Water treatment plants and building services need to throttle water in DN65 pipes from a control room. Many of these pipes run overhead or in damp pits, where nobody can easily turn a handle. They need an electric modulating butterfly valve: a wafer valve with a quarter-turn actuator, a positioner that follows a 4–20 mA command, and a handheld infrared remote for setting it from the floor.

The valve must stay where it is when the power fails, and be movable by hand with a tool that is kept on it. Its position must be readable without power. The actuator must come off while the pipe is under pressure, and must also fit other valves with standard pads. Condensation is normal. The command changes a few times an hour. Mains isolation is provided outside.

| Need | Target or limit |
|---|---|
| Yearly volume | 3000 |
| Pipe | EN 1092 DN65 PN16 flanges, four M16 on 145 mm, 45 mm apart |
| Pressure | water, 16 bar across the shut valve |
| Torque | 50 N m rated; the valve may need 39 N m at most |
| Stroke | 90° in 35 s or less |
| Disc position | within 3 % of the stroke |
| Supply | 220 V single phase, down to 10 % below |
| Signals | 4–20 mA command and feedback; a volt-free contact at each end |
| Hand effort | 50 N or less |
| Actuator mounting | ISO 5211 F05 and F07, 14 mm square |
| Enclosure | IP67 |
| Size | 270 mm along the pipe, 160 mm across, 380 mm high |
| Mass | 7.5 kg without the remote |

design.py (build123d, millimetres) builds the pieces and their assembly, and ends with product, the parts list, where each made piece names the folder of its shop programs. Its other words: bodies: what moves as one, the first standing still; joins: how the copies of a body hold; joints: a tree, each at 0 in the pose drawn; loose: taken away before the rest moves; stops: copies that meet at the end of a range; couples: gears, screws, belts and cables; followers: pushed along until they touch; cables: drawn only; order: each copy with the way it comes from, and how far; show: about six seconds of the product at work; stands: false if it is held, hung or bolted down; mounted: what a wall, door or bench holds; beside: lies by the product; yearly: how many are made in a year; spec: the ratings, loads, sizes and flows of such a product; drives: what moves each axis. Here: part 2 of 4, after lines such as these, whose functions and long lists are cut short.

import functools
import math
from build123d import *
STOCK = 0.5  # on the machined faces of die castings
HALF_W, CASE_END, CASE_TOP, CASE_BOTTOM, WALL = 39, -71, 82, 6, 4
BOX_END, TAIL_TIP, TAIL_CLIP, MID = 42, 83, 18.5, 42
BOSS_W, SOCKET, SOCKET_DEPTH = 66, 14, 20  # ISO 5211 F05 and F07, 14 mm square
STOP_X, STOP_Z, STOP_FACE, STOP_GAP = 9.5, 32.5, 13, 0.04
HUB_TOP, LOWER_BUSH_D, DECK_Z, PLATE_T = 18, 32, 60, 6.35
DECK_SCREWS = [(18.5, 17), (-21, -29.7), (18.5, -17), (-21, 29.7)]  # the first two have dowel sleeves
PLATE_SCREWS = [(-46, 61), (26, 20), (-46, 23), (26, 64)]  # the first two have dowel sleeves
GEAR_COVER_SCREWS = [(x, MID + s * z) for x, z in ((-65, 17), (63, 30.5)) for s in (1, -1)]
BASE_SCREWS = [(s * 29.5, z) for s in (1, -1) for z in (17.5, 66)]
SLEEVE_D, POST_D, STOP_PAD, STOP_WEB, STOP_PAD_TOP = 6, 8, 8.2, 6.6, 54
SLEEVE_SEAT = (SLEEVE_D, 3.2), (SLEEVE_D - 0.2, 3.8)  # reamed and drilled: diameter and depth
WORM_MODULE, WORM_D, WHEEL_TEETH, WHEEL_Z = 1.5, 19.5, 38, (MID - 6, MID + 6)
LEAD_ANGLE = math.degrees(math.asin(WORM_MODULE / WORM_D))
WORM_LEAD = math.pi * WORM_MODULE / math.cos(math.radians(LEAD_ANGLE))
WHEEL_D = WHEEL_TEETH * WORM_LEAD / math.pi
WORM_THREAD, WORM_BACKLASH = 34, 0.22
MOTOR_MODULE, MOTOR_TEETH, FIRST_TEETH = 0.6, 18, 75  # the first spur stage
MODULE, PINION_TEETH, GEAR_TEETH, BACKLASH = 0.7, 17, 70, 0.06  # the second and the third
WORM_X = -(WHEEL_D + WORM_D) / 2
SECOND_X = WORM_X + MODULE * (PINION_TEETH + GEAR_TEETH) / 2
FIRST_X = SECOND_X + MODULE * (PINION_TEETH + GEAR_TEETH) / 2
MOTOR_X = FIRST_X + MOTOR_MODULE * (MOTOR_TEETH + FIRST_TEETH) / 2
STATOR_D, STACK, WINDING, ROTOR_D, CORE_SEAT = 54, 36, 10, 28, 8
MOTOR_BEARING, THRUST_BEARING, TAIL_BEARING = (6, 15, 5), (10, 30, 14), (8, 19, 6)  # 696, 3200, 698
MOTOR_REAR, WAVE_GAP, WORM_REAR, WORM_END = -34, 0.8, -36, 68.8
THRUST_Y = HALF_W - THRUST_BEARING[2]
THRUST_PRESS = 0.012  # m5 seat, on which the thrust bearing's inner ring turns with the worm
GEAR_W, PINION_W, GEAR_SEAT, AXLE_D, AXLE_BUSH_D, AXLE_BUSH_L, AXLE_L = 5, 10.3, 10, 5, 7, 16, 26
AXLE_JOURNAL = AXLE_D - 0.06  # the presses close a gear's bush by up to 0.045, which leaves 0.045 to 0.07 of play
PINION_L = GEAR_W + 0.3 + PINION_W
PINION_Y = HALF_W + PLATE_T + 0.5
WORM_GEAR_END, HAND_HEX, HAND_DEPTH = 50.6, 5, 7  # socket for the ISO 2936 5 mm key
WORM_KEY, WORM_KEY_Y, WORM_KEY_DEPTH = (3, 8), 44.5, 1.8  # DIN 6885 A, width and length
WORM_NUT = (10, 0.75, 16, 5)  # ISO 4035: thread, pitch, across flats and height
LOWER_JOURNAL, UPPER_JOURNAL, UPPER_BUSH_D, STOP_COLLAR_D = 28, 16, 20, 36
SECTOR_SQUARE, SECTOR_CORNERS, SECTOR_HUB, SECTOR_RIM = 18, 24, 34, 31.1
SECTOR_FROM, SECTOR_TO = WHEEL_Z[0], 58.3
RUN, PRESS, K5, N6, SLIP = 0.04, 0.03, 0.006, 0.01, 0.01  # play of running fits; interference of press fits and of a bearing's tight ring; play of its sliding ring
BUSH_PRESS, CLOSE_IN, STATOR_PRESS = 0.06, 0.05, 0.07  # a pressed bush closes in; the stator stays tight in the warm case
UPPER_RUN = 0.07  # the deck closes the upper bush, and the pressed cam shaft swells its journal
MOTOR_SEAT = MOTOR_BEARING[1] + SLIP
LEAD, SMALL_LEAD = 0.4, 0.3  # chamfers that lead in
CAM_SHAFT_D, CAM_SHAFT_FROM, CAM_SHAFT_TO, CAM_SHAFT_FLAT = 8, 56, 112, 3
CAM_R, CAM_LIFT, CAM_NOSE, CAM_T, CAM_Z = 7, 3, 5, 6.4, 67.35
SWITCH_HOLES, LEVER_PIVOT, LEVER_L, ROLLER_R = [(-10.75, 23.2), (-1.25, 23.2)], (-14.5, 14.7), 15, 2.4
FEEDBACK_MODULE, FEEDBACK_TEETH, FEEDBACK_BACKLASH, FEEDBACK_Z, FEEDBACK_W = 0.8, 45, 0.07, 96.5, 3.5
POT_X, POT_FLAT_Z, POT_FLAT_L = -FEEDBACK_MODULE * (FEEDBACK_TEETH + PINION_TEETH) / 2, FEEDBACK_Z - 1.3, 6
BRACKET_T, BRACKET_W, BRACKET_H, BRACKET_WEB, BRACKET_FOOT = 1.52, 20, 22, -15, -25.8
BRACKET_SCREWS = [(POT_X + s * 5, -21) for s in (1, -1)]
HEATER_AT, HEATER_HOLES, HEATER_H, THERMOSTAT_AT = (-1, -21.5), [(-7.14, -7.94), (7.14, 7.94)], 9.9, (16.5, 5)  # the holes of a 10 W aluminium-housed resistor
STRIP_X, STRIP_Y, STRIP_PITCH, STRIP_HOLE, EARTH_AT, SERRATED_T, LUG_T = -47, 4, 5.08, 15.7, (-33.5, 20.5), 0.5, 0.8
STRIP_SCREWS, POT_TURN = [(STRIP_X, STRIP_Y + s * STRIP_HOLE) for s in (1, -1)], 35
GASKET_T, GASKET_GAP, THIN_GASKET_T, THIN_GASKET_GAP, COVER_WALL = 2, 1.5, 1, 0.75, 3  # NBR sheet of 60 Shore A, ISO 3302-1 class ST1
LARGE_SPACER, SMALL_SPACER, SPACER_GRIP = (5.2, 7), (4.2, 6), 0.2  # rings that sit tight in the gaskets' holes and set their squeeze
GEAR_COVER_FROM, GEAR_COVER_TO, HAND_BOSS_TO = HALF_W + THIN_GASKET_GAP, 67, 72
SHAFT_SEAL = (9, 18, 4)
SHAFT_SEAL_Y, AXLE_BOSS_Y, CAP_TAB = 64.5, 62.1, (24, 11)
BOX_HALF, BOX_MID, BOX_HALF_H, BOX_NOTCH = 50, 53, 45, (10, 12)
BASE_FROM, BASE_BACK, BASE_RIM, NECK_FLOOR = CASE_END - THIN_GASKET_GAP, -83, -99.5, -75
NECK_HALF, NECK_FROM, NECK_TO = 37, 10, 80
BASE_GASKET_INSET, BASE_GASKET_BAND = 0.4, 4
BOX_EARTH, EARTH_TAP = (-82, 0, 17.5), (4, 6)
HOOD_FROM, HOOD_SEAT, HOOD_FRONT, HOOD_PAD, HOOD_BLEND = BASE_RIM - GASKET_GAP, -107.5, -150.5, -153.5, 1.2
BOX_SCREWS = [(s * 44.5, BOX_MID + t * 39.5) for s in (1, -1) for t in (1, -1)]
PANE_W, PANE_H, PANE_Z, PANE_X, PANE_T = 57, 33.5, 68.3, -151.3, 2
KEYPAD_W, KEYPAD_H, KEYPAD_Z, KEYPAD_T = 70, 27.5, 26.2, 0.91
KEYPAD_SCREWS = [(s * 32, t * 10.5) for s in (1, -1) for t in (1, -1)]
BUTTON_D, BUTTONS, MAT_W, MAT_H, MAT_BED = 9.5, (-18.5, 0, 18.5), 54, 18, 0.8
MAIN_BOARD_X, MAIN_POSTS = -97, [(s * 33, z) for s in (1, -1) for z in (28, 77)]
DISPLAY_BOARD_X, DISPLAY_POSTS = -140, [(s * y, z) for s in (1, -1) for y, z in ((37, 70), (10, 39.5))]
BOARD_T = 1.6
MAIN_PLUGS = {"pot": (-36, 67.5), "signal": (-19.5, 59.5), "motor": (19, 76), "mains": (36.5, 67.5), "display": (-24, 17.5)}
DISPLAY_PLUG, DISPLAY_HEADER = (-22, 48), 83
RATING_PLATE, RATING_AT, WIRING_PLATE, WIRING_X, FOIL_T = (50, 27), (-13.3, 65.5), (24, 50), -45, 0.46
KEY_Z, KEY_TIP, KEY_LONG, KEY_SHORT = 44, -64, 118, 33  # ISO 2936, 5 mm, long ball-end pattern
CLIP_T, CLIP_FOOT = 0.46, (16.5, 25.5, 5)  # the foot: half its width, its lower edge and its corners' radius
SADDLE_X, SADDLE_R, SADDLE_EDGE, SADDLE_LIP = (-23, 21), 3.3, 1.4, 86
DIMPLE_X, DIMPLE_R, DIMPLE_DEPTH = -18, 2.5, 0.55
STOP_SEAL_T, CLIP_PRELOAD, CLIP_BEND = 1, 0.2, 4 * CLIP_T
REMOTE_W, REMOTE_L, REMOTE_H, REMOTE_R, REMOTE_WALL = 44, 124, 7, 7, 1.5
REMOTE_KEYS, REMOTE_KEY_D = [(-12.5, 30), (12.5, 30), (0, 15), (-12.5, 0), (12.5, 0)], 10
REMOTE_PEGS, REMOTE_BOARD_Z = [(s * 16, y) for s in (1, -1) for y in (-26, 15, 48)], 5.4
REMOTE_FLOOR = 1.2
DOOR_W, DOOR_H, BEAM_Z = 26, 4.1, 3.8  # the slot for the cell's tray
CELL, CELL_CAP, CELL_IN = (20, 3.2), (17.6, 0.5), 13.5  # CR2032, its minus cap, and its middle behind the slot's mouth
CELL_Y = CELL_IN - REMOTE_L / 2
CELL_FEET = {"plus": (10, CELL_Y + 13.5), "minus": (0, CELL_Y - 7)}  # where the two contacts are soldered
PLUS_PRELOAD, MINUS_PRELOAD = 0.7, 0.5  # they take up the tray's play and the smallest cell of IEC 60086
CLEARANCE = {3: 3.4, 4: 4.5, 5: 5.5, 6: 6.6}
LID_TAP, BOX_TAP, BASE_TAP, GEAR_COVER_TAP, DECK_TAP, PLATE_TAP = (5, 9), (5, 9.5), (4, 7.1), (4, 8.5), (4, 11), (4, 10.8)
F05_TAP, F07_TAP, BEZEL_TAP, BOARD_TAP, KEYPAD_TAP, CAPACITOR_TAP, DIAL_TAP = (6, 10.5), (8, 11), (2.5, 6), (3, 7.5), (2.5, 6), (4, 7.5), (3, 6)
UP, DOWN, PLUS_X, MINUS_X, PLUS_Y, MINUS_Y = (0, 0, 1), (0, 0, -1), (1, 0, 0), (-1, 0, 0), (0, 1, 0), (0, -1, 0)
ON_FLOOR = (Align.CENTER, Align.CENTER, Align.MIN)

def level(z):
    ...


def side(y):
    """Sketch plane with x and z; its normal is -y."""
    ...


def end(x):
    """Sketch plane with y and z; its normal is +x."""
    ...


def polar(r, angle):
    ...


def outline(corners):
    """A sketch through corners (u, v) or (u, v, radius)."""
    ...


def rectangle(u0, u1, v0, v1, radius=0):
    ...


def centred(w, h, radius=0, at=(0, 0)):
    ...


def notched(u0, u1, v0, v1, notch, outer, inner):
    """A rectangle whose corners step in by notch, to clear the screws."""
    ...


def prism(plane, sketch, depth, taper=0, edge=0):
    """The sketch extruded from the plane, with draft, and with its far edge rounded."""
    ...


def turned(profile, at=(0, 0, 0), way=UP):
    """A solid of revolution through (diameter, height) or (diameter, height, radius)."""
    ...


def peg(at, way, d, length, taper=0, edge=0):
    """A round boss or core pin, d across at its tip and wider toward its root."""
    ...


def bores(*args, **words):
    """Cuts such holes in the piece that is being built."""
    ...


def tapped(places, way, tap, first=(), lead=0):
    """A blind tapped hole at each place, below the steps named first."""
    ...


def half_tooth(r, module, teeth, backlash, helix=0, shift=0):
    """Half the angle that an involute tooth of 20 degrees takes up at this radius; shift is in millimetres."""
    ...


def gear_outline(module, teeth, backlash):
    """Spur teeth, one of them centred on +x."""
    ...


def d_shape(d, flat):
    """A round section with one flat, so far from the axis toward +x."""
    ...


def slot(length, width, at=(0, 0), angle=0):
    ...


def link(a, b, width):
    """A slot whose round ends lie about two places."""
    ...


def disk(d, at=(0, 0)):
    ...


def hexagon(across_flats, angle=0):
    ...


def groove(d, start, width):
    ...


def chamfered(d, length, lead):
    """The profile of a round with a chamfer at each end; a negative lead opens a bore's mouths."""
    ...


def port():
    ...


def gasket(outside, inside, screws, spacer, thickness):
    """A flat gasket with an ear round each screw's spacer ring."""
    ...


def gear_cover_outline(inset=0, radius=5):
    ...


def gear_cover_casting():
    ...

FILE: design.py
AXLE_FACE_D, AXLE_SEATS = 11, ((AXLE_JOURNAL + 0.03, 3.6), (AXLE_D - 0.2, 4.2))
SEAL_SEATS = (SHAFT_SEAL[1], HAND_BOSS_TO - SHAFT_SEAL_Y), (11, 12)


def make_gear_cover():
    with BuildPart() as part:
        add(gear_cover_casting())
        split(bisect_by=side(GEAR_COVER_FROM), keep=Keep.BOTTOM)
        bores([(x, GEAR_COVER_TO, z) for x, z in GEAR_COVER_SCREWS], MINUS_Y, (CLEARANCE[4], GEAR_COVER_TO - HALF_W))
        add([peg((x, AXLE_BOSS_Y, MID), MINUS_Y, AXLE_FACE_D, 1) for x in (FIRST_X, SECOND_X)], mode=Mode.SUBTRACT)
        bores([(x, AXLE_BOSS_Y, MID) for x in (FIRST_X, SECOND_X)], PLUS_Y, *AXLE_SEATS, lead=LEAD, point=True)
        bores([(WORM_X, HAND_BOSS_TO, MID)], MINUS_Y, *SEAL_SEATS, lead=LEAD)
    return part.part


def make_gear_gasket():
    with BuildPart() as part:
        add(gasket(gear_cover_outline(0.3), gear_cover_outline(3.7, 3), GEAR_COVER_SCREWS, SMALL_SPACER, THIN_GASKET_T))
    return part.part


def box_outline(inset=0, radius=5.5):
    return centred(2 * (BOX_HALF - inset), 2 * (BOX_HALF_H - inset), radius, (0, BOX_MID))


def box_notched(inset=0, outer=1.8, inner=4.8, notch=BOX_NOTCH):
    return notched(inset - BOX_HALF, BOX_HALF - inset, BOX_MID - BOX_HALF_H + inset, BOX_MID + BOX_HALF_H - inset, notch, outer, inner)


def neck_outline(inset=0, radius=5):
    return rectangle(inset - NECK_HALF, NECK_HALF - inset, NECK_FROM + inset, NECK_TO - inset, radius)


def box_base_casting():
    rim, floor = BASE_RIM - STOCK, BASE_BACK - COVER_WALL
    with BuildPart() as hollow:
        add(prism(end(rim), box_notched(COVER_WALL, 2, 4.5, (7.5, 7.5)), floor - rim, 2.2, 1))
        add(prism(end(floor - 1), neck_outline(2.8, 3), NECK_FLOOR - floor + 1, 2.2, 0.8))
        add([peg((NECK_FLOOR, y, z), MINUS_X, 6.6, NECK_FLOOR - MAIN_BOARD_X, 1.5) for y, z in MAIN_POSTS], mode=Mode.SUBTRACT)
        add(prism(end(NECK_FLOOR), rectangle(-4.4, 4.4, 5, BOX_EARTH[2] + 4.4, 4), BOX_EARTH[0] - NECK_FLOOR, 2), mode=Mode.SUBTRACT)
    with BuildPart() as part:
        add(prism(end(rim), box_outline(), BASE_BACK - rim, 1.2, 1.2))
        add(prism(end(floor), neck_outline(), BASE_FROM + STOCK - floor, 1.2))
        add(hollow.part, mode=Mode.SUBTRACT)
        add(prism(end(NECK_FLOOR - 1), port(), 6, 3), mode=Mode.SUBTRACT)
    return part.part


def make_box_base():
    with BuildPart() as part:
        add(box_base_casting())
        add(prism(end(BASE_RIM), box_outline(-1), BASE_FROM - BASE_RIM), mode=Mode.INTERSECT)
        add(tapped([(BASE_RIM, y, z) for y, z in BOX_SCREWS], PLUS_X, BOX_TAP), mode=Mode.SUBTRACT)
        add(tapped([(MAIN_BOARD_X, y, z) for y, z in MAIN_POSTS], PLUS_X, BOARD_TAP), mode=Mode.SUBTRACT)
        add(tapped([BOX_EARTH], PLUS_X, EARTH_TAP), mode=Mode.SUBTRACT)
        bores([(NECK_FLOOR, y, z) for y, z in BASE_SCREWS], PLUS_X, (CLEARANCE[4], 5))
    return part.part


def make_base_gasket():
    """A narrow band round the neck's edge, which its four screws squeeze down to the spacers."""
    with BuildPart() as part:
        add(gasket(neck_outline(BASE_GASKET_INSET), neck_outline(BASE_GASKET_INSET + BASE_GASKET_BAND, 2), BASE_SCREWS, SMALL_SPACER, THIN_GASKET_T))
    return part.part


def make_box_gasket():
    with BuildPart() as part:
        add(gasket(box_outline(-0.5, 6), box_notched(COVER_WALL, 2, 4.5, (8.6, 8.6)), BOX_SCREWS, LARGE_SPACER, GASKET_T))
    return part.part


def pane_opening():
    return prism(end(HOOD_PAD), centred(PANE_W + 1, PANE_H + 1, 3, (0, PANE_Z)), PANE_X - HOOD_PAD, 12)


def box_cover_casting():
    foot, roof, top = HOOD_FROM + STOCK, HOOD_FRONT + COVER_WALL, BOX_MID + BOX_HALF_H
    with BuildPart() as part:
        add(prism(end(foot), box_notched(outer=2.8), HOOD_FRONT - foot, 1.6))
        for s in (1, -1):
            add(prism(level(0), outline([(HOOD_FRONT, s * (BOX_HALF - 4)), (HOOD_FRONT + 8.5, s * (BOX_HALF - 0.5)), (HOOD_FRONT, s * (BOX_HALF + 2))]), 100), mode=Mode.SUBTRACT)
        add(prism(side(BOX_HALF), outline([(HOOD_FRONT, top - 4.2), (HOOD_FRONT + 6, top - 0.3), (HOOD_FRONT, top + 2)]), 2 * BOX_HALF), mode=Mode.SUBTRACT)
        fillet(part.faces().sort_by(Axis.X)[0].edges(), HOOD_BLEND)
        pad = [(42.8, 42.7, 5), (42.8, 82.3, 4.5), (38.2, 87.3, 3), (38.2, top - 3.6, 4.2)]
        add(prism(end(HOOD_FRONT + 1), outline(pad + [(-y, z, r) for y, z, r in pad[::-1]]), HOOD_PAD - HOOD_FRONT - 1, 38, 2))
        add(prism(end(foot), box_outline(), HOOD_SEAT - foot, 1.6))
        add(prism(end(foot), box_notched(COVER_WALL, 3.8, 5.8), roof - foot, 1.6, 2), mode=Mode.SUBTRACT)
        add([prism(end(roof), centred(PANE_W + 5.5, PANE_H + 5.5, 3, (0, PANE_Z)), PANE_X - roof, 5), pane_opening()], mode=Mode.SUBTRACT)
        fillet(part.faces().sort_by(Axis.X)[0].inner_wires()[0].edges(), HOOD_BLEND)
        add([peg((roof - 1, y, KEYPAD_Z + z), PLUS_X, 6, 6.7, 2, 0.8) for y, z in KEYPAD_SCREWS if z > 0])
        add([prism(end(roof - 1), centred(8.6, 8.6, 2.8, (y + math.copysign(1.1, y), KEYPAD_Z + z - 1.1)), 6.7, 2, 0.8) for y, z in KEYPAD_SCREWS if z < 0])
        add([peg((roof - 1, y, z), PLUS_X, 6.6, DISPLAY_BOARD_X - roof + 1, 2) for y, z in DISPLAY_POSTS])
        add(prism(end(HOOD_FRONT), centred(MAT_W + 1.2, MAT_H + 1.2, 4, (0, KEYPAD_Z)), MAT_BED, 8), mode=Mode.SUBTRACT)
        add([peg((HOOD_FRONT, y, KEYPAD_Z), PLUS_X, BUTTON_D + 2.5, COVER_WALL + 1, 4) for y in BUTTONS], mode=Mode.SUBTRACT)
    return part.part


DISPLAY_TAP = (3, 5.6)


def make_box_cover():
    with BuildPart() as part:
        add(box_cover_casting())
        split(bisect_by=end(HOOD_FROM), keep=Keep.BOTTOM)
        bores([(HOOD_SEAT, y, z) for y, z in BOX_SCREWS], PLUS_X, (CLEARANCE[5], 8))
        add(tapped([(HOOD_FRONT, y, KEYPAD_Z + z) for y, z in KEYPAD_SCREWS], PLUS_X, KEYPAD_TAP), mode=Mode.SUBTRACT)
        add(tapped([(DISPLAY_BOARD_X, y, z) for y, z in DISPLAY_POSTS], MINUS_X, DISPLAY_TAP), mode=Mode.SUBTRACT)
    return part.part


def make_display_window():
    with BuildPart() as part:
        extrude(centred(PANE_W + 4.2, PANE_H + 4.2, 2.5), PANE_T)
    return part.part


def make_keypad_plate():
    with BuildPart() as part:
        extrude(centred(KEYPAD_W, KEYPAD_H, 2), KEYPAD_T)
        with Locations([(y, 0) for y in BUTTONS]):
            Hole(BUTTON_D / 2 + 0.3)
        with Locations(KEYPAD_SCREWS):
            Hole(1.45)
    return part.part


def make_key_mat():
    with BuildPart() as part:
        extrude(centred(MAT_W, MAT_H, 3.5), 1)
        add([peg((y, 0, 1), UP, BUTTON_D - 0.2, 3, 2, 0.7) for y in BUTTONS])
        add([peg((y, 0, 0), DOWN, 4, 2.2, 3) for y in BUTTONS])
    return part.part


def make_rating_plate():
    with BuildPart() as part:
        extrude(centred(*RATING_PLATE, 0.5), FOIL_T)
    return part.part


def make_wiring_plate():
    with BuildPart() as part:
        extrude(centred(*WIRING_PLATE, 0.5), FOIL_T)
    return part.part


def make_dust_cap():
    """Its tab overhangs the boss, so that a finger peels it off."""
    d, (reach, width) = SHAFT_SEAL[1], CAP_TAB
    with BuildPart() as part:
        add(turned([(0, 0), (d - 4, 0), (d - 3.6, -3), (d - 0.4, -3), (d + 0.5, -2.2), (d + 0.5, 0), (d + 5, 0), (d + 5, 2, 1), (0, 2)]))
        add(prism(level(0), link((0, 0), (width / 2 - reach, 0), width), 1.8, 5, 0.6))
    return part.part


# The clip's foot lies at height 0, and rises at its knee into the saddle; the saddle's angles count from its crown.
SADDLE_AXIS = HAND_HEX - STOP_SEAL_T - CLIP_PRELOAD + DIMPLE_DEPTH - SADDLE_R
CLIP_RISE = math.degrees(math.acos((CLIP_T + CLIP_BEND - SADDLE_AXIS) / (SADDLE_R + CLIP_T + CLIP_BEND)))
CLIP_KNEE = KEY_Z - (SADDLE_R + CLIP_T + CLIP_BEND) * math.sin(math.radians(CLIP_RISE))
DIMPLE_CENTRE = (DIMPLE_X, KEY_Z, SADDLE_AXIS + SADDLE_R + CLIP_T + DIMPLE_R - DIMPLE_DEPTH)


def clip_foot(top):
    half, low, radius = CLIP_FOOT
    return outline([(-half, low, radius), (half, low, radius), (half, top), (-half, top)])


def make_key_clip():
    """A spring saddle, with its foot under the stop screws' nuts. Its dimple presses the hex key onto the case, so that the key slides out with about 10 N."""
    along = Axis((0, KEY_Z, SADDLE_AXIS), MINUS_X)
    crown = side(KEY_Z) * rectangle(*SADDLE_X, SADDLE_AXIS + SADDLE_R, SADDLE_AXIS + SADDLE_R + CLIP_T)
    with BuildPart() as bulge:
        with Locations(DIMPLE_CENTRE):
            Sphere(DIMPLE_R + CLIP_T, rotation=(90, 0, 0))
        add(peg((SADDLE_X[0], KEY_Z, SADDLE_AXIS), PLUS_X, 2 * SADDLE_R + CLIP_T, SADDLE_X[1] - SADDLE_X[0]), mode=Mode.INTERSECT)
    with BuildPart() as part:
        extrude(clip_foot(CLIP_KNEE), CLIP_T)
        revolve(side(CLIP_KNEE) * rectangle(*SADDLE_X, 0, CLIP_T), Axis((0, CLIP_KNEE, CLIP_T + CLIP_BEND), PLUS_X), CLIP_RISE)
        revolve(crown.rotate(along, -CLIP_RISE), along, CLIP_RISE + SADDLE_LIP)
        add(prism(level(0), rectangle(*SADDLE_X, CLIP_KNEE, KEY_Z + 2 * SADDLE_R) - clip_foot(KEY_Z), SADDLE_EDGE), mode=Mode.SUBTRACT)
        add(bulge.part)
        with Locations(DIMPLE_CENTRE):
            Sphere(DIMPLE_R, rotation=(90, 0, 0), mode=Mode.SUBTRACT)
        bores([(s * STOP_X, STOP_Z, 0) for s in (1, -1)], UP, (CLEARANCE[6], 2 * CLIP_T))
    return part.part


# ================================================================ output and worm drive
COLLAR_FROM, STOP_FROM, SQUARE_TO = HUB_TOP + 2, STOP_Z - 4, SECTOR_TO - 0.5
OUTPUT_SHAFT = [(LOWER_JOURNAL - RUN - 2, 0.5), (LOWER_JOURNAL - RUN, 2), (LOWER_JOURNAL - RUN, COLLAR_FROM), (STOP_COLLAR_D, COLLAR_FROM), (STOP_COLLAR_D, SECTOR_FROM), (SECTOR_CORNERS, SECTOR_FROM), (SECTOR_CORNERS, SQUARE_TO - 2),
                (SECTOR_SQUARE - 0.5, SQUARE_TO), (UPPER_JOURNAL - UPPER_RUN, SQUARE_TO), (UPPER_JOURNAL - UPPER_RUN, CAM_Z - 0.8), (UPPER_JOURNAL - UPPER_RUN - 1.6, CAM_Z)]
OUTPUT_GROOVE = (24.7, 4, 2.7)  # diameter, start and width, for an O-ring 24.5 x 2
SOCKET_PILOT, SOCKET_LEAD, SECTOR_FLATS = (SOCKET + 0.5, SOCKET_DEPTH + 2), 2.8, SECTOR_SQUARE - 0.03
CAM_SHAFT_SEAT = CAM_Z - CAM_SHAFT_FROM + 0.5
CAM_SHAFT_PILOT = (CAM_SHAFT_D - 0.2, CAM_SHAFT_SEAT + 0.7)


def stop_outline():
    """Two flats for the stop screws, and the round between them that passes their tips."""
    far = STOP_COLLAR_D / 2 + 1
    return outline([(-STOP_FACE, -STOP_FACE, STOP_FACE), (far, -STOP_FACE), (far, far), (-STOP_FACE, far)])


def make_output_shaft():
    """The stop screws meet its steel collar, and a square carries the sector."""
    with BuildPart() as part:
        add(turned([(0, 0.5), *OUTPUT_SHAFT, (0, CAM_Z)]))
        add(groove(*OUTPUT_GROOVE), mode=Mode.SUBTRACT)
        bores([(0, 0, 0.5)], UP, SOCKET_PILOT, lead=SOCKET_LEAD, point=True)
        add(prism(level(0), centred(SOCKET, SOCKET), SOCKET_DEPTH), mode=Mode.SUBTRACT)
        bores([(0, 0, CAM_Z)], DOWN, (CAM_SHAFT_D, CAM_SHAFT_SEAT), CAM_SHAFT_PILOT, lead=LEAD, point=True)
        for z, kept in ((STOP_FROM, stop_outline()), (SECTOR_FROM, centred(SECTOR_FLATS, SECTOR_FLATS))):
            add(prism(level(z), centred(50, 50) - kept, SQUARE_TO - z), mode=Mode.SUBTRACT)
    return part.part


WORM_TIP, WORM_ROOT, WHEEL_STEP = WORM_D + 2 * WORM_MODULE, WORM_D - 2.5 * WORM_MODULE, 360 / WHEEL_TEETH
SECTOR_GAPS = range(-12, 3)  # with the valve shut, the gap at 180 degrees faces the worm
SECTOR_EDGES = [180 + k * WHEEL_STEP for k in (SECTOR_GAPS[0], SECTOR_GAPS[-1])]
THROAT_R, SECTOR_PILOT = WORM_D / 2 - WORM_MODULE, SECTOR_SQUARE + 0.5


def throat(h):
    """How far the teeth rise round the worm, so far above or below its axis."""
    return WORM_TIP / 2 - math.sqrt(WORM_TIP**2 / 4 - h**2)


def sector_plan(radius):
    with BuildSketch() as plan:
        Circle(radius)
        add(outline([(0, 0), *[polar(70, a) for a in (SECTOR_EDGES[0], sum(SECTOR_EDGES) / 2, SECTOR_EDGES[1])]]), mode=Mode.INTERSECT)
        Circle(SECTOR_HUB / 2)
    return plan.sketch


def sector_casting(stock=0.6):
    """The hub, and the blank for the teeth."""
    with BuildPart() as part:
        add(prism(level(SECTOR_FROM - stock), sector_plan(SECTOR_RIM + stock), WHEEL_Z[1] - SECTOR_FROM + stock))
        add(peg((0, 0, SECTOR_FROM), UP, SECTOR_HUB, SECTOR_TO - SECTOR_FROM + stock))
    return part.part


def tooth_gap(h):
    """The section of the gap on +x, so far above the worm's axis."""
    root, outside = WHEEL_D / 2 - 1.25 * WORM_MODULE + throat(h), SECTOR_RIM + 0.5
    flank = [polar(r, WHEEL_STEP / 2 - half_tooth(r, WORM_MODULE, WHEEL_TEETH, WORM_BACKLASH, LEAD_ANGLE, throat(h))) for r in (root + (outside - root) * k / 4 for k in range(5))]
    other = [(x, -y) for x, y in flank]
    with BuildSketch() as section:
        with BuildLine():
            Spline(*flank)
            Line(flank[-1], other[-1])
            Spline(*other[::-1])
            Line(other[0], flank[0])
        make_face()
    return Location((0, 0, MID + h), math.degrees(h * math.tan(math.radians(LEAD_ANGLE)) / (WHEEL_D / 2))) * section.sketch


def make_worm_sector():
    """A throated worm wheel, whose teeth wrap the worm and touch it along lines."""
    with BuildPart() as gap:
        loft([tooth_gap(k * (WHEEL_Z[1] - MID + 0.5) / 3) for k in range(-3, 4)])
    with BuildPart() as part:
        add(sector_casting())
        add(peg((0, 0, SECTOR_FROM), UP, 2 * SECTOR_RIM, SECTOR_TO - SECTOR_FROM), mode=Mode.INTERSECT)
        revolve(side(0) * disk(2 * THROAT_R, (-WORM_X, MID)), Axis.Z, mode=Mode.SUBTRACT)
        add([gap.part.rotate(Axis.Z, 180 + k * WHEEL_STEP) for k in SECTOR_GAPS], mode=Mode.SUBTRACT)
        bores([(0, 0, SECTOR_FROM)], UP, (SECTOR_PILOT, 40), lead=LEAD)
        add(prism(level(SECTOR_FROM), centred(SECTOR_SQUARE, SECTOR_SQUARE), 40), mode=Mode.SUBTRACT)
    return part.part


def flanged_bush(bore, outside, length, flange_d, flange_t):
    """From the bore at the plain end, round the outside, to the bore at the flange, which begins at height 0."""
    return [(bore + 0.8, -length), (outside - 0.8, -length), (outside, 0.6 - length), (outside, 0), (flange_d, 0), (flange_d, flange_t), (bore + 1.4, flange_t), (bore, flange_t - 1), (bore, 0.4 - length)]


LOWER_BUSH = flanged_bush(LOWER_JOURNAL + CLOSE_IN, LOWER_BUSH_D + BUSH_PRESS, HUB_TOP - 0.5, 36, COLLAR_FROM - HUB_TOP)
UPPER_BUSH = flanged_bush(UPPER_JOURNAL + CLOSE_IN, UPPER_BUSH_D + BUSH_PRESS, PLATE_T, 25, DECK_Z - SECTOR_TO - 0.2)


def make_lower_bush():
    with BuildPart() as part:
        add(turned(LOWER_BUSH))
    return part.part


def make_upper_bush():
    with BuildPart() as part:
        add(turned(UPPER_BUSH))
    return part.part


# The nut draws the gear and the thrust bearing's inner ring against the shoulder; the tail slides in its bearing.
WORM_SHOULDER, THRUST_SHOULDER, WORM_NUT_END = WORM_REAR + TAIL_BEARING[2] + 0.5, 15, WORM_GEAR_END + WORM_NUT[3] + 0.8
WORM = [(TAIL_BEARING[0] - 1.4, WORM_REAR), (TAIL_BEARING[0] - SLIP, WORM_REAR + 1), (TAIL_BEARING[0] - SLIP, WORM_SHOULDER), (11, WORM_SHOULDER), (11, WORM_SHOULDER + 2), (13, WORM_SHOULDER + 3), (13, -WORM_THREAD / 2),
        (WORM_TIP, 4.5 - WORM_THREAD / 2), (WORM_TIP, WORM_THREAD / 2 - 4), (THRUST_SHOULDER, WORM_THREAD / 2), (THRUST_SHOULDER, THRUST_Y), (GEAR_SEAT + THRUST_PRESS, THRUST_Y), (GEAR_SEAT + THRUST_PRESS, HALF_W), (GEAR_SEAT - 0.02, HALF_W),
        (GEAR_SEAT - 0.02, WORM_GEAR_END - 1), (WORM_NUT[0], WORM_GEAR_END - 1), (WORM_NUT[0], WORM_NUT_END), (SHAFT_SEAL[0], WORM_NUT_END + 0.5), (SHAFT_SEAL[0], WORM_END - 1), (SHAFT_SEAL[0] - 1.2, WORM_END)]
WORM_GAP_ROOT = WORM_LEAD / 2 - 2.5 * WORM_MODULE * math.tan(math.radians(20))
HAND_PILOT, HAND_SOCKET = (HAND_HEX + 0.2, HAND_DEPTH + 1.5), HAND_HEX + 0.05
WORM_RELIEF = (8.9, WORM_GEAR_END - 1.6, 1.5)  # behind the nut's thread: diameter, start and width


def make_worm():
    rise = 1.5 * WORM_MODULE + 1.25 * WORM_MODULE
    mouth = WORM_GAP_ROOT / 2 + rise * math.tan(math.radians(20))
    section = Plane.XZ.location * Location((0, WORM_LEAD / 2)) * outline([(WORM_ROOT / 2, -WORM_GAP_ROOT / 2), (WORM_ROOT / 2 + rise, -mouth), (WORM_ROOT / 2 + rise, mouth), (WORM_ROOT / 2, WORM_GAP_ROOT / 2)])
    with BuildPart() as one_turn:
        with BuildLine() as path:
            Helix(WORM_LEAD, WORM_LEAD, WORM_D / 2, center=(0, 0, WORM_LEAD / 2))
        sweep(section, path.line, is_frenet=True)
    with BuildPart() as part:
        add(turned([(0, WORM_REAR), *WORM, (0, WORM_END)]).rotate(Axis.Z, 90))
        for k in range(-5, 4):
            add(Location((0, 0, k * WORM_LEAD)) * one_turn.part, mode=Mode.SUBTRACT)
        add(groove(*WORM_RELIEF), mode=Mode.SUBTRACT)
        add(prism(end(GEAR_SEAT / 2 - WORM_KEY_DEPTH), slot(WORM_KEY[1], WORM_KEY[0], (0, WORM_KEY_Y), 90), 3), mode=Mode.SUBTRACT)
        bores([(0, 0, WORM_END)], DOWN, HAND_PILOT, point=True)
        add(prism(level(WORM_END), hexagon(HAND_SOCKET), -HAND_DEPTH), mode=Mode.SUBTRACT)
    return part.part


def gear_blank_d(module, teeth):
    return module * (teeth + 2)


def spur_gear(module, teeth):
    with BuildPart() as part:
        extrude(gear_outline(module, teeth, BACKLASH), GEAR_W)
        bores([(0, 0, GEAR_W)], DOWN, (GEAR_SEAT, GEAR_W + 1), lead=LEAD)
    return part.part


def make_first_gear():
    with BuildPart() as part:
        add(spur_gear(MOTOR_MODULE, FIRST_TEETH))
    return part.part


def make_second_gear():
    with BuildPart() as part:
        add(spur_gear(MODULE, GEAR_TEETH))
    return part.part


WORM_GEAR_L, WORM_GEAR_HUB = WORM_GEAR_END - HALF_W, 16
WORM_GEAR_W, WORM_KEYWAY_TO = WORM_GEAR_END - PINION_Y, GEAR_SEAT / 2 + 1.4


def make_worm_gear():
    with BuildPart() as part:
        extrude(gear_outline(MODULE, GEAR_TEETH, BACKLASH), -WORM_GEAR_W)
        add(peg((0, 0, 0), DOWN, WORM_GEAR_HUB, WORM_GEAR_L))
        bores([(0, 0, -WORM_GEAR_L)], UP, (GEAR_SEAT, WORM_GEAR_L + 1), lead=LEAD)
        add(prism(level(0), rectangle(0, WORM_KEYWAY_TO, -WORM_KEY[0] / 2, WORM_KEY[0] / 2), -WORM_GEAR_L), mode=Mode.SUBTRACT)
    return part.part

PINION_SEAT = [(GEAR_SEAT - 0.7, 0), (GEAR_SEAT + PRESS, 0.4), (GEAR_SEAT + PRESS, PINION_L - PINION_W)]


def make_pinion():
    """Its ground seat is pressed into a gear."""
    with BuildPart() as part:
        add(prism(level(PINION_L), gear_outline(MODULE, PINION_TEETH, BACKLASH), -PINION_W))
        add(turned([(0, 0), *PINION_SEAT, (0, PINION_L - PINION_W)]))
        bores([(0, 0, 0)], UP, (AXLE_BUSH_D, PINION_L + 1), lead=SMALL_LEAD)
    return part.part


GEAR_AXLE = [(AXLE_D - 0.8, 0), (AXLE_D, 0.5), (AXLE_D, PLATE_T), (AXLE_JOURNAL, PLATE_T), (AXLE_JOURNAL, AXLE_L - 0.5), (AXLE_D - 0.8, AXLE_L)]


def make_gear_axle():
    with BuildPart() as part:
        add(turned([(0, 0), *GEAR_AXLE, (0, AXLE_L)]))
    return part.part


MOTOR_PINION_W, MOTOR_PINION_BORE = GEAR_W + 0.8, 5


def make_motor_pinion():
    with BuildPart() as part:
        extrude(gear_outline(MOTOR_MODULE, MOTOR_TEETH, BACKLASH), MOTOR_PINION_W)
        bores([(0, 0, 0)], UP, (MOTOR_PINION_BORE, MOTOR_PINION_W + 1), lead=SMALL_LEAD)
    return part.part


MOTOR_NOSE = PINION_Y + MOTOR_PINION_W
MOTOR_SHAFT = [(5.2, MOTOR_REAR + 0.2), (MOTOR_BEARING[0] + K5, MOTOR_REAR + 0.6), (MOTOR_BEARING[0] + K5, MOTOR_REAR + 5), (CORE_SEAT - 0.1, MOTOR_REAR + 5), (CORE_SEAT - 0.1, -STACK / 2 - 1), (CORE_SEAT + PRESS, -STACK / 2), (CORE_SEAT + PRESS, STACK / 2), (9.5, STACK / 2),
               (9.5, HALF_W - 2), (CORE_SEAT, HALF_W - 1), (CORE_SEAT, HALF_W), (MOTOR_BEARING[0] + K5, HALF_W), (MOTOR_BEARING[0] + K5, PINION_Y), (MOTOR_PINION_BORE + 0.02, PINION_Y), (MOTOR_PINION_BORE + 0.02, MOTOR_NOSE - 0.4), (4.4, MOTOR_NOSE)]


def make_motor_shaft():
    with BuildPart() as part:
        add(turned([(0, MOTOR_SHAFT[0][1]), *MOTOR_SHAFT, (0, MOTOR_NOSE)]))
    return part.part


def gear_plate_outline():
    half = [(-57, 9, 4), (-51, 26, 6), (-33, 26, 6), (-24, 16, 6), (8, 16, 6), (18, 30, 6), (32, 30, 6), (64, 9, 8)]
    return outline([(x, MID - v, r) for x, v, r in half] + [(x, MID + v, r) for x, v, r in half[::-1]])


WORM_CLEARANCE, MOTOR_CLEARANCE, COUNTERSINK, AXLE_SEAT = 25, 12.8, 9.2, AXLE_D - PRESS  # the motor's pinion passes its hole


def make_gear_plate():
    """The gears run on its face at height 0; its other face lies on the case."""
    with BuildPart() as part:
        extrude(gear_plate_outline(), PLATE_T)
        bores([(WORM_X, MID, 0)], UP, (WORM_CLEARANCE, 8))
        bores([(x, MID, 0) for x in (FIRST_X, SECOND_X)], UP, (AXLE_SEAT, 8), lead=SMALL_LEAD)
        bores([(MOTOR_X, MID, PLATE_T)], DOWN, (MOTOR_SEAT, MOTOR_BEARING[2]), (MOTOR_CLEARANCE, 8), lead=LEAD)
        bores([(x, z, 0) for x, z in PLATE_SCREWS], UP, (CLEARANCE[4], 8), lead=(COUNTERSINK - CLEARANCE[4]) / 2)
        bores([(x, z, PLATE_T) for x, z in PLATE_SCREWS[:2]], DOWN, *SLEEVE_SEAT, lead=SMALL_LEAD)
    return part.part


# ================================================================ position sensing
def deck_outline():
    """It stands back from the cable well and from the upper gland."""
    half = [(-25.8, 26.2, 1), (-25.8, 34.2, 2), (10, 34.2, 3), (23, 22, 3)]
    return outline([(-53, 24.5, 3), (-53, -13, 5), (-43, -26.2, 5), *[(x, -y, r) for x, y, r in half], *half[::-1], (-40, 26.2, 5)])


HEATER_SCREWS = [(HEATER_AT[0] + x, HEATER_AT[1] + y) for x, y in HEATER_HOLES]
DECK_TAPS = {2: SWITCH_HOLES + HEATER_SCREWS, 3: [*BRACKET_SCREWS, THERMOSTAT_AT, *STRIP_SCREWS], 4: [EARTH_AT]}


def make_switch_deck():
    with BuildPart() as part:
        extrude(deck_outline(), PLATE_T)
        bores([(0, 0, 0)], UP, (UPPER_BUSH_D, 8), lead=LEAD)
        bores([(x, y, 0) for x, y in DECK_SCREWS[:2]], UP, *SLEEVE_SEAT, (CLEARANCE[4], 8), lead=SMALL_LEAD)
        bores([(x, y, 0) for x, y in DECK_SCREWS[2:]], UP, (CLEARANCE[4], 8))
        for thread, places in DECK_TAPS.items():
            bores([(x, y, 0) for x, y in places], UP, (thread, 8))
    return part.part


CAM_SHAFT = [(CAM_SHAFT_D - 0.8, CAM_SHAFT_FROM), (CAM_SHAFT_D + 0.04, CAM_SHAFT_FROM + 0.6), (CAM_SHAFT_D + 0.04, CAM_Z), (CAM_SHAFT_D - PRESS, CAM_Z), (CAM_SHAFT_D - PRESS, CAM_SHAFT_TO - 0.5), (CAM_SHAFT_D - 1, CAM_SHAFT_TO)]


def make_cam_shaft():
    with BuildPart() as part:
        add(turned([(0, CAM_SHAFT_FROM), *CAM_SHAFT, (0, CAM_SHAFT_TO)]))
        add(prism(level(FEEDBACK_Z), rectangle(CAM_SHAFT_FLAT, 6, -5, 5), 20), mode=Mode.SUBTRACT)
        add(tapped([(0, 0, CAM_SHAFT_TO)], DOWN, DIAL_TAP), mode=Mode.SUBTRACT)
    return part.part


def cam_outline():
    """A base circle and a nose toward +x, joined by tangents."""
    reach = CAM_R + CAM_LIFT - CAM_NOSE
    a = math.degrees(math.acos((CAM_R - CAM_NOSE) / reach))
    nose = [(reach + x, y) for x, y in (polar(CAM_NOSE, t) for t in (-a, 0, a))]
    with BuildSketch() as plan:
        with BuildLine():
            ThreePointArc(*nose)
            Line(nose[2], polar(CAM_R, a))
            ThreePointArc(polar(CAM_R, a), (-CAM_R, 0), polar(CAM_R, -a))
            Line(polar(CAM_R, -a), nose[0])
        make_face()
    return plan.sketch


def make_cam():
    with BuildPart() as part:
        extrude(cam_outline(), CAM_T)
        bores([(0, 0, CAM_T)], DOWN, (CAM_SHAFT_D, CAM_T + 1), lead=SMALL_LEAD)
        bores([(-CAM_R, 0, CAM_T / 2)], PLUS_X, (3, CAM_R))
    return part.part


def make_feedback_gear():
    """Its hub reaches up to the dial, whose screw keeps it on the flat."""
    hub = CAM_SHAFT_TO - FEEDBACK_Z - 0.2
    with BuildPart() as part:
        extrude(gear_outline(FEEDBACK_MODULE, FEEDBACK_TEETH, FEEDBACK_BACKLASH), FEEDBACK_W)
        add(turned([(12.6, FEEDBACK_W), (13, 2), (29.6, 2), (30, FEEDBACK_W)]), mode=Mode.SUBTRACT)
        add(peg((0, 0, 2), UP, 12, hub - 2, 1))
        add(peg((0, 0, hub), DOWN, CAM_SHAFT_D + 0.3, hub - 7, 1), mode=Mode.SUBTRACT)
        extrude(d_shape(CAM_SHAFT_D - 0.1, CAM_SHAFT_FLAT - 0.03), 7, mode=Mode.SUBTRACT)
    return part.part


PINION_CORE_X = 3.6


def make_feedback_pinion():
    """Its flange lies under the feedback gear's teeth, which keep it on the flat."""
    with BuildPart() as part:
        extrude(gear_outline(FEEDBACK_MODULE, PINION_TEETH, FEEDBACK_BACKLASH), POT_FLAT_L)
        Cylinder(8.5, 1, align=ON_FLOOR)
        extrude(d_shape(5.9, 1.45), POT_FLAT_L, mode=Mode.SUBTRACT)  # 6 mm D shaft
        add(prism(level(2), d_shape(6.1, 1.55), POT_FLAT_L), mode=Mode.SUBTRACT)  # it grips over 2 mm only, so that a light push seats it
        add(peg((PINION_CORE_X, 0, POT_FLAT_L), DOWN, 1.7, POT_FLAT_L - 1.5, 1), mode=Mode.SUBTRACT)
    return part.part


BRACKET_END, POT_HOLE = 10, 10.2


def make_pot_bracket():
    t, y, h = BRACKET_T, BRACKET_WEB, BRACKET_H
    with BuildPart() as part:
        add(prism(end(-BRACKET_W / 2), outline([(BRACKET_FOOT, 0), (y + t, 0, 2 * t), (y + t, h - t, t), (BRACKET_END, h - t), (BRACKET_END, h), (y, h, 2 * t), (y, t, t), (BRACKET_FOOT, t)]), BRACKET_W))
        bores([(0, 0, h)], DOWN, (POT_HOLE, 3))
        bores([(x - POT_X, v, 0) for x, v in BRACKET_SCREWS], UP, (CLEARANCE[3], 3))
    return part.part


# ================================================================ boards, seen from their parts' side
MAIN_BOARD = [(-38, 13, 3), (38, 13, 3), (45, 24, 3), (45, 82, 2), (25, 82, 2), (25, 65, 3), (-8, 65, 3), (-8, 82, 2), (-45, 82, 2), (-45, 24, 3)]
DISPLAY_BOARD = [(-27, 19.5), (27, 19.5), (27, 40), (41, 46), (41, 75), (29, 87), (-29, 87), (-41, 75), (-41, 46), (-27, 40)]
REMOTE_BOARD = [(s * 19.5, t * 59, 5) for s, t in ((-1, -1), (1, -1), (1, 1), (-1, 1))]
REMOTE_BOARD_T, REMOTE_PEG_D = 0.8, 2


def board(corners, holes, d, thickness):
    with BuildPart() as part:
        extrude(outline(corners), thickness)
        with Locations(holes):
            Hole(d / 2)
    return part.part


def make_main_board():
    with BuildPart() as part:
        add(board(MAIN_BOARD, MAIN_POSTS, 3.2, BOARD_T))
        for name, ways in (("mains", 3), ("motor", 4)):
            with Locations((-MAIN_PLUGS[name][0], MAIN_PLUGS[name][1])), GridLocations(3.96, 0, ways, 1):  # JST VH
                Hole(0.85)
    return part.part


def make_display_board():
    with BuildPart() as part:
        add(board(DISPLAY_BOARD, DISPLAY_POSTS, 3.2, BOARD_T))
    return part.part


def make_remote_board():
    with BuildPart() as part:
        add(board(REMOTE_BOARD, REMOTE_PEGS, REMOTE_PEG_D, REMOTE_BOARD_T))
    return part.part


# ================================================================ remote
def remote_outline(inset=0):
    return centred(REMOTE_W - 2 * inset, REMOTE_L - 2 * inset, REMOTE_R - inset)


def door_slot(outside=1):
    return prism(side(-REMOTE_L / 2 - outside), rectangle(-DOOR_W / 2, DOOR_W / 2, REMOTE_FLOOR, REMOTE_FLOOR + DOOR_H), -REMOTE_WALL - 0.6 - outside)


def beam_hole(outside=1):
    return peg((0, REMOTE_L / 2 + outside, BEAM_Z), MINUS_Y, 3.2, REMOTE_WALL + 0.6 + outside)


def make_remote_shell():
    with BuildPart() as part:
        add(prism(level(REMOTE_H), remote_outline(), -REMOTE_H, 1.5, 1))
        add(prism(level(REMOTE_H), remote_outline(REMOTE_WALL), REMOTE_FLOOR - REMOTE_H, 1.5, 0.4), mode=Mode.SUBTRACT)
        add([peg((x, y, 1), UP, 3, REMOTE_BOARD_Z - 1, 1) for x, y in REMOTE_PEGS])
        add([peg((x, y, REMOTE_BOARD_Z), UP, REMOTE_PEG_D - 0.25, REMOTE_BOARD_T - 0.1) for x, y in REMOTE_PEGS])
        add([prism(level(1), slot(16, 1, (s * (DOOR_W / 2 + 0.55), CELL_Y + 2), 90), 2.4, 1) for s in (1, -1)])  # guides for the tray
        add([door_slot(), beam_hole()], mode=Mode.SUBTRACT)
    return part.part


def make_remote_face():
    """A soft mat that lies on the board and holds it down; a finger presses each key's pip onto its switch."""
    pad = REMOTE_BOARD_Z + REMOTE_BOARD_T - REMOTE_H
    pocket = [(0, pad), (REMOTE_KEY_D - 1.2, pad), (REMOTE_KEY_D - 1.6, 0.6), (2.8, 0.6), (2.4, 0.3), (0, 0.3)]
    with BuildPart() as part:
        add([prism(level(0), remote_outline(), 1.1, 5, 0.4), prism(level(0), remote_outline(REMOTE_WALL + 0.3), pad, 5)])
        add([peg((x, y, 1), UP, REMOTE_KEY_D - 0.6, 0.5, 35) for x, y in REMOTE_KEYS])
        add([turned(pocket, (x, y, 0)) for x, y in REMOTE_KEYS], mode=Mode.SUBTRACT)
    return part.part


TRAY_H, TRAY_LIP, TRAY_NOSE = DOOR_H - 0.2, CELL[1] - CELL_CAP[1] + 0.1, CELL_IN + 11.3


def make_cell_door():
    """A tray that surrounds the cell and draws it out. Its lip takes only the cell's minus cap, the contacts reach in through its open nose,
    and two sprung fingers click behind the wall. A nail gets under its front."""
    w, wall = DOOR_W / 2 - 0.1, REMOTE_WALL + 0.15
    half = [(w - 2.1, -0.5), (w - 2.1, 10, 0.45), (w - 1.1, 10, 0.45), (w - 1.1, 0.9), (w, 0.9), (w, wall), (w + 0.5, wall + 0.5), (w + 0.5, wall + 0.9), (w, wall + 3), (w, CELL_IN + 6, 4), (7, TRAY_NOSE, 2), (4, TRAY_NOSE, 0.5), (4, CELL_IN)]
    with BuildPart() as part:
        add(prism(level(TRAY_H), outline(half + [(-x, *rest) for x, *rest in half[::-1]]), -TRAY_H, 0.5))
        add(prism(level(TRAY_H), outline([(-DOOR_W / 2 - 2, 0), (-DOOR_W / 2 - 1.5, -1.8, 1), (DOOR_W / 2 + 1.5, -1.8, 1), (DOOR_W / 2 + 2, 0)]), -TRAY_H - 0.6, 0.5))
        add(turned([(0, 0), (CELL[0] + 0.3, 0), (CELL[0] + 0.2, TRAY_LIP), (CELL_CAP[0] + 0.8, TRAY_LIP), (CELL_CAP[0] + 0.7, TRAY_H), (0, TRAY_H)], (0, CELL_IN, 0)), mode=Mode.SUBTRACT)
        add(prism(level(-0.6), rectangle(-6, 6, -0.7, 1, 0.4), 1.8, 2), mode=Mode.SUBTRACT)
    return part.part


# ================================================================ standard parts and bought units
def shank(d, length):
    return turned([(0, -length), (0.76 * d, -length), (d, 0.12 * d - length), (d, 0), (0, 0)])


@functools.cache
def cap_screw(d, length, knurls=0):
    head, key = {2: (3.8, 1.5), 2.5: (4.5, 2), 4: (7, 3), 5: (8.5, 4), 6: (10, 5)}[d]
    with BuildPart() as part:
        add([shank(d, length), turned([(0, 0), (head, 0), (head, 0.9 * d), (0.9 * head, d), (0, d)])])
        add(prism(level(d), hexagon(key), -0.55 * d), mode=Mode.SUBTRACT)
        if knurls:
            with BuildSketch(level(0.2 * d)), PolarLocations(head / 2, knurls):
                Rectangle(0.3, 0.3, rotation=45)
            extrude(amount=d, mode=Mode.SUBTRACT)
    return part.part


@functools.cache
def pan_screw(d, length):
    head, high = {2: (4, 1.6), 2.5: (5, 2.1), 3: (5.6, 2.4), 4: (8, 3.1)}[d]
    with BuildPart() as part:
        add([shank(d, length), turned([(0, 0), (head, 0), (head, high, 0.55 * high), (0, high)])])
        add([prism(level(high), centred(w, h), -0.6 * high) for w, h in ((0.55 * head, 0.13 * head), (0.13 * head, 0.55 * head))], mode=Mode.SUBTRACT)
    return part.part


def countersunk_screw(length):
    with BuildPart() as part:
        add([shank(4, length), turned([(0, 0), (8.96, 0), (4, -2.48), (0, -2.48)])])
        add(prism(level(0), hexagon(2.5), -1.8), mode=Mode.SUBTRACT)
    return part.part


def set_screw(d, length):
    with BuildPart() as part:
        add(shank(d, length))
        add(prism(level(0), hexagon(d / 2), -0.55 * d), mode=Mode.SUBTRACT)
    return part.part


def hex_body(across_flats, z0, z1, angle=0):
    corner = across_flats / math.cos(math.radians(30))
    edge = 0.25 * (corner - across_flats)
    return prism(level(z0), hexagon(across_flats, angle), z1 - z0) & turned([(0, z0), (across_flats - 0.1, z0), (corner + 0.2, z0 + edge), (corner + 0.2, z1 - edge), (across_flats - 0.1, z1), (0, z1)])


def lock_nut():
    with BuildPart() as part:
        add([hex_body(10, 0, 5.2), turned([(0, 5.2), (9.4, 5.2), (9.4, 7, 1.2), (0, 7)])])
        Hole(3)
    return part.part


def thin_nut(thread, across_flats, height):
    with BuildPart() as part:
        add(hex_body(across_flats, 0, height))
        Hole(thread / 2)
    return part.part


def ring(bore, outside, length):
    with BuildPart() as part:
        Cylinder(outside / 2, length, align=ON_FLOOR)
        Hole(bore / 2)
    return part.part


def bearing_rings(bore, outside, width):
    """The balls, which keep the two rings together, are drawn as a ridge on the inner ring."""
    split_d, ball = bore + 0.32 * (outside - bore), 0.15 * (outside - bore)

    def track(d, wide):
        low, high = (width - wide) / 2, (width + wide) / 2
        return [(d, 0), (d, low), (d + ball, low), (d + ball, high), (d, high), (d, width)]

    return turned([(bore, width), (bore, 0), *track(split_d, ball)]), turned([(outside, width), (outside, 0), *track(split_d + 0.1, ball + 0.1)])


def o_ring(bore, cord):
    with BuildPart() as part:
        Torus((bore + cord) / 2, cord / 2)
    return part.part


def open_ring(bore, outside, thickness, gap):
    with BuildPart() as part:
        add(ring(bore, outside, thickness))
        add(prism(level(0), outline([(0, -gap / 2), (bore * 0.3, -gap / 2), (outside, -gap * 0.8), (outside, gap * 0.8), (bore * 0.3, gap / 2), (0, gap / 2)]), thickness), mode=Mode.SUBTRACT)
    return part.part


def dowel_sleeve():
    return turned([*chamfered(SLEEVE_D, 6, SMALL_LEAD), (4.3, 6), (4.3, 0)])


def strip(path, thickness, width):
    """Spring strip along a path in y and z; its width lies along x."""
    with BuildSketch() as section:
        Polygon(*path, *[(y, z + thickness) for y, z in path[::-1]], align=None)
    return prism(end(-width / 2), section.sketch, width)


def wave_washer(bore, outside, height):
    """It is drawn a little higher than its gap."""
    t, crests = 0.15, [(k * outside / 4, (height - 0.15) * (k % 2)) for k in range(-3, 4)]
    with BuildPart() as part:
        with BuildSketch(end(-outside / 2)):
            with BuildLine():
                low, high = (Spline(*[(y, z + lift) for y, z in crests], tangents=[(1, 0), (1, 0)]) for lift in (0, t))
                Line(low @ 0, high @ 0)
                Line(low @ 1, high @ 1)
            make_face()
        extrude(amount=outside)
        add(Location((0, 0, -1)) * ring(bore, outside, height + 2), mode=Mode.INTERSECT)
    return part.part


def coin_cell():
    (d, high), (cap, proud) = CELL, CELL_CAP
    return turned([(0, 0), (d, 0, 0.3), (d, high - proud, 0.3), (cap, high - proud), (cap, high, 0.3), (0, high)])


def minus_contact():
    """Its foot lies under the board; it is drawn into the cell's cap by its preload."""
    drop = REMOTE_BOARD_Z - REMOTE_FLOOR - CELL[1] + MINUS_PRELOAD
    return strip([(-1.5, -0.15), (1.5, -0.15), (8, -drop), (8.8, 0.5 - drop)], 0.15, 4)


def plus_contact():
    """Its foot lies under the board, and its leaf stands across the tray's open nose; it is drawn into the cell's rim by its preload."""
    thickness, leaf_top, leaf_w = 0.3, -1.7, 2.2
    middle, rim = -CELL_FEET["plus"][0], CELL_Y + CELL[0] / 2 - PLUS_PRELOAD - CELL_FEET["plus"][1]
    leaf = [(2, -1.5), (middle + 3.5, -1.5), (middle, rim), (middle - 1.2, rim + 0.9)]
    with BuildPart() as part:
        add(prism(end(-2), outline([(1.5, 0), (-1.5, 0), (-1.5, leaf_top), (thickness - 1.5, leaf_top), (thickness - 1.5, -thickness), (1.5, -thickness)]), 4))
        add(prism(level(leaf_top), outline(leaf + [(x, y + thickness) for x, y in leaf[::-1]]), -leaf_w))
    return part.part


def parallel_key(width, length):
    return prism(level(0), slot(length, width), width)


def gland():
    with BuildPart() as part:
        add([peg((0, 0, 0), DOWN, 16, 8), hex_body(19, 0, 3.5), peg((0, 0, 3.5), UP, 16, 4), hex_body(19, 7.5, 13, 12)])
        add(turned([(0, 13), (18.8, 13), (18.8, 20.5, 4), (0, 20.5)]))
        bores([(0, 0, 20.5)], DOWN, (10.6, 10), (10, 30))
    return part.part


def hex_key():
    bend, x, z = 6.5, KEY_LONG - 2.89, KEY_SHORT - 2.89
    with BuildPart() as part:
        with BuildLine() as path:
            FilletPolyline((8, 0, 0), (x, 0, 0), (x, 0, z), radius=bend)
        sweep(end(8) * hexagon(HAND_HEX, 30), path.line)
        add(turned([(0, 0), (3, 0), (5.8, 2.2, 2), (3.8, 5.5, 1), (5.7, 8), (0, 8)], way=PLUS_X) & prism(end(0), hexagon(HAND_HEX, 30), 8))
    return part.part


def stator():
    h = STACK / 2
    half = [(STATOR_D + STATOR_PRESS, h - 0.5), (STATOR_D - 1, h), (STATOR_D - 4, h), (STATOR_D - 4, h + WINDING, 4), (ROTOR_D + 3, h + WINDING, 4), (ROTOR_D + 3, h), (ROTOR_D + 0.6, h)]
    return turned(half + [(d, -y, *r) for d, y, *r in half[::-1]])


def rotor():
    h = STACK / 2
    half = [(ROTOR_D, h), (ROTOR_D - 1, h), (ROTOR_D - 1.5, h + 4), (17, h + 4), (16, h), (CORE_SEAT, h)]
    return turned(half + [(d, -y) for d, y in half[::-1]])


def microswitch():
    (x0, y0), (x1, _) = SWITCH_HOLES
    with BuildPart() as part:
        extrude(centred(19.8, 10.2, 0.5, ((x0 + x1) / 2, y0 - 2.2)), CAM_T)
        add([prism(level(z), centred(3, 3.4, 1, (LEVER_PIVOT[0], LEVER_PIVOT[1] + 0.4)), 1.1) for z in (0, CAM_T - 1.1)])
        add(peg((*LEVER_PIVOT, 0), UP, 1, CAM_T))
        add([prism(level(2.2), centred(0.5, 4, 0, ((x0 + x1) / 2 + x, y0 + 4.5)), 2) for x in (-8.1, 0, 7.3)])
        bores([(x, y, 0) for x, y in SWITCH_HOLES], UP, (2.35, 8))
    return part.part


def switch_lever():
    with BuildPart() as part:
        add([peg((0, 0, 1.2), UP, 2, 4), prism(level(1.4), rectangle(0.6, LEVER_L, -0.15, 0.15), 3.6), peg((LEVER_L, 0, 1.6), UP, 2 * ROLLER_R, 3.2)])
        bores([(0, 0, 1)], UP, (1.06, 5))
    return part.part


def lever_angle(cam_angle):
    """The lever's angle at which its roller lies on a cam that is turned so far."""
    cam = cam_outline().face().rotate(Axis.Z, cam_angle)
    low, high = -25, 0
    for _ in range(16):
        a = (low + high) / 2
        x, y = polar(LEVER_L, a)
        low, high = (a, high) if cam.distance_to((LEVER_PIVOT[0] + x, LEVER_PIVOT[1] + y, 0)) < ROLLER_R else (low, a)
    return high


def potentiometer():
    with BuildPart() as part:
        add([turned([(0, -14), (22, -14, 1), (22, 0), (10, 0), (10, 7), (0, 7)]), prism(level(-9), rectangle(-14, -10, -4, 4), 1.5)])
        add(turned([(0, 7), (6.04, 7), (6.04, -9), (9.2, -9), (9.2, -11.1), (0, -11.1)]), mode=Mode.SUBTRACT)
    return part.part


def pot_shaft():
    flat_from = POT_FLAT_Z - POT_Z
    with BuildPart() as part:
        add([peg((0, 0, -11), UP, 6, 11 + flat_from), peg((0, 0, -11), UP, 9, 1.9), prism(level(flat_from), d_shape(6, 1.5), POT_FLAT_L + 0.3)])
    return part.part


def heater():
    """Its two terminals are cropped and sleeved."""
    with BuildPart() as part:
        extrude(centred(19, 10.7), HEATER_H)
        add([prism(level(0), centred(4.7, 5.4, 1, (x, y - math.copysign(0.5, y))), 1.9) for x, y in HEATER_HOLES])
        add(peg((-12.5, 0, 5), PLUS_X, 2, 25))
        bores([(x, y, 0) for x, y in HEATER_HOLES], UP, (2.4, 2))
    return part.part


def thermostat():
    """A TO-220 housing, with its hole at the origin."""
    with BuildPart() as part:
        add([prism(level(0), rectangle(-5, 5, -4, 2.8), 1.3), prism(level(0), rectangle(-5, 5, -12.7, -3.5), 4.5)])
        add([prism(level(2.3), centred(0.8, 4, 0, (s * 2.54, -14)), 0.5) for s in (1, -1)])
        bores([(0, 0, 0)], UP, (3.6, 2))
    return part.part


def thermal_fuse():
    with BuildPart() as part:
        add([prism(level(0), centred(6.2, 5.8, 0.5), 2.5), peg((-5, 0, 1.5), PLUS_X, 0.6, 10)])
    return part.part


def terminal_strip():
    with BuildPart() as part:
        extrude(centred(8, 2 * STRIP_HOLE + 6, 2), 3)
        add(prism(side(2.5 * STRIP_PITCH), outline([(-6, 0), (6, 0), (6, 10), (0, 10), (0, 18), (-6, 18)]), 5 * STRIP_PITCH))
        for x, top in ((-3, 18), (3, 10)):
            bores([(x, STRIP_PITCH * k, top) for k in range(-2, 3)], DOWN, (3.4, 2))
        bores([(0, s * STRIP_HOLE, 0) for s in (1, -1)], UP, (3.2, 4))
    return part.part


def capacitor():
    with BuildPart() as part:
        add([prism(level(0), rectangle(-6, 6, 5, 37, 1.5), 22, 0, 1), prism(level(0), rectangle(-4.5, 4.5, -4.5, 7, 2), 2)])
        bores([(0, 0, 0)], UP, (4.3, 3))
    return part.part


def earth_lug():
    with BuildPart() as part:
        add([ring(4.3, 8, LUG_T), prism(level(0), rectangle(-6, -3, -1.8, 1.8), LUG_T), peg((-5, 0, 1.8), MINUS_X, 3.4, 4)])
    return part.part


def plug(width, depth, height):
    """A keyed plug in its socket."""
    with BuildPart() as part:
        extrude(centred(width, depth, 0.4), height * 0.6)
        add([prism(level(0), centred(width - 1.4, depth - 1.6), height), prism(level(height * 0.4), centred(3, 1.4, 0, (0, depth / 2 - 0.7)), height * 0.5)])
    return part.part


def screw_plug():
    """A four-way screw terminal plug in its socket; the wires come in from +y."""
    with BuildPart() as part:
        extrude(centred(16.6, 7.2, 0.3), 9.2)
        add(prism(level(9.2), rectangle(-7.9, 7.9, -6.2, 4.2, 0.3), 12.5))
        bores([(3.81 * (k - 1.5), 0, 21.7) for k in range(4)], DOWN, (2.8, 1.5))
    return part.part


def display_module():
    with BuildPart() as part:
        add([prism(level(4.5), centred(40, 33, 1, (0, PANE_Z - DISPLAY_HEADER + 0.2)), 1.2), prism(level(5.7), centred(38, 27, 0, (0, PANE_Z - DISPLAY_HEADER - 0.5)), 1.8), prism(level(0), centred(10.2, 2.5), 4.5)])
    return part.part
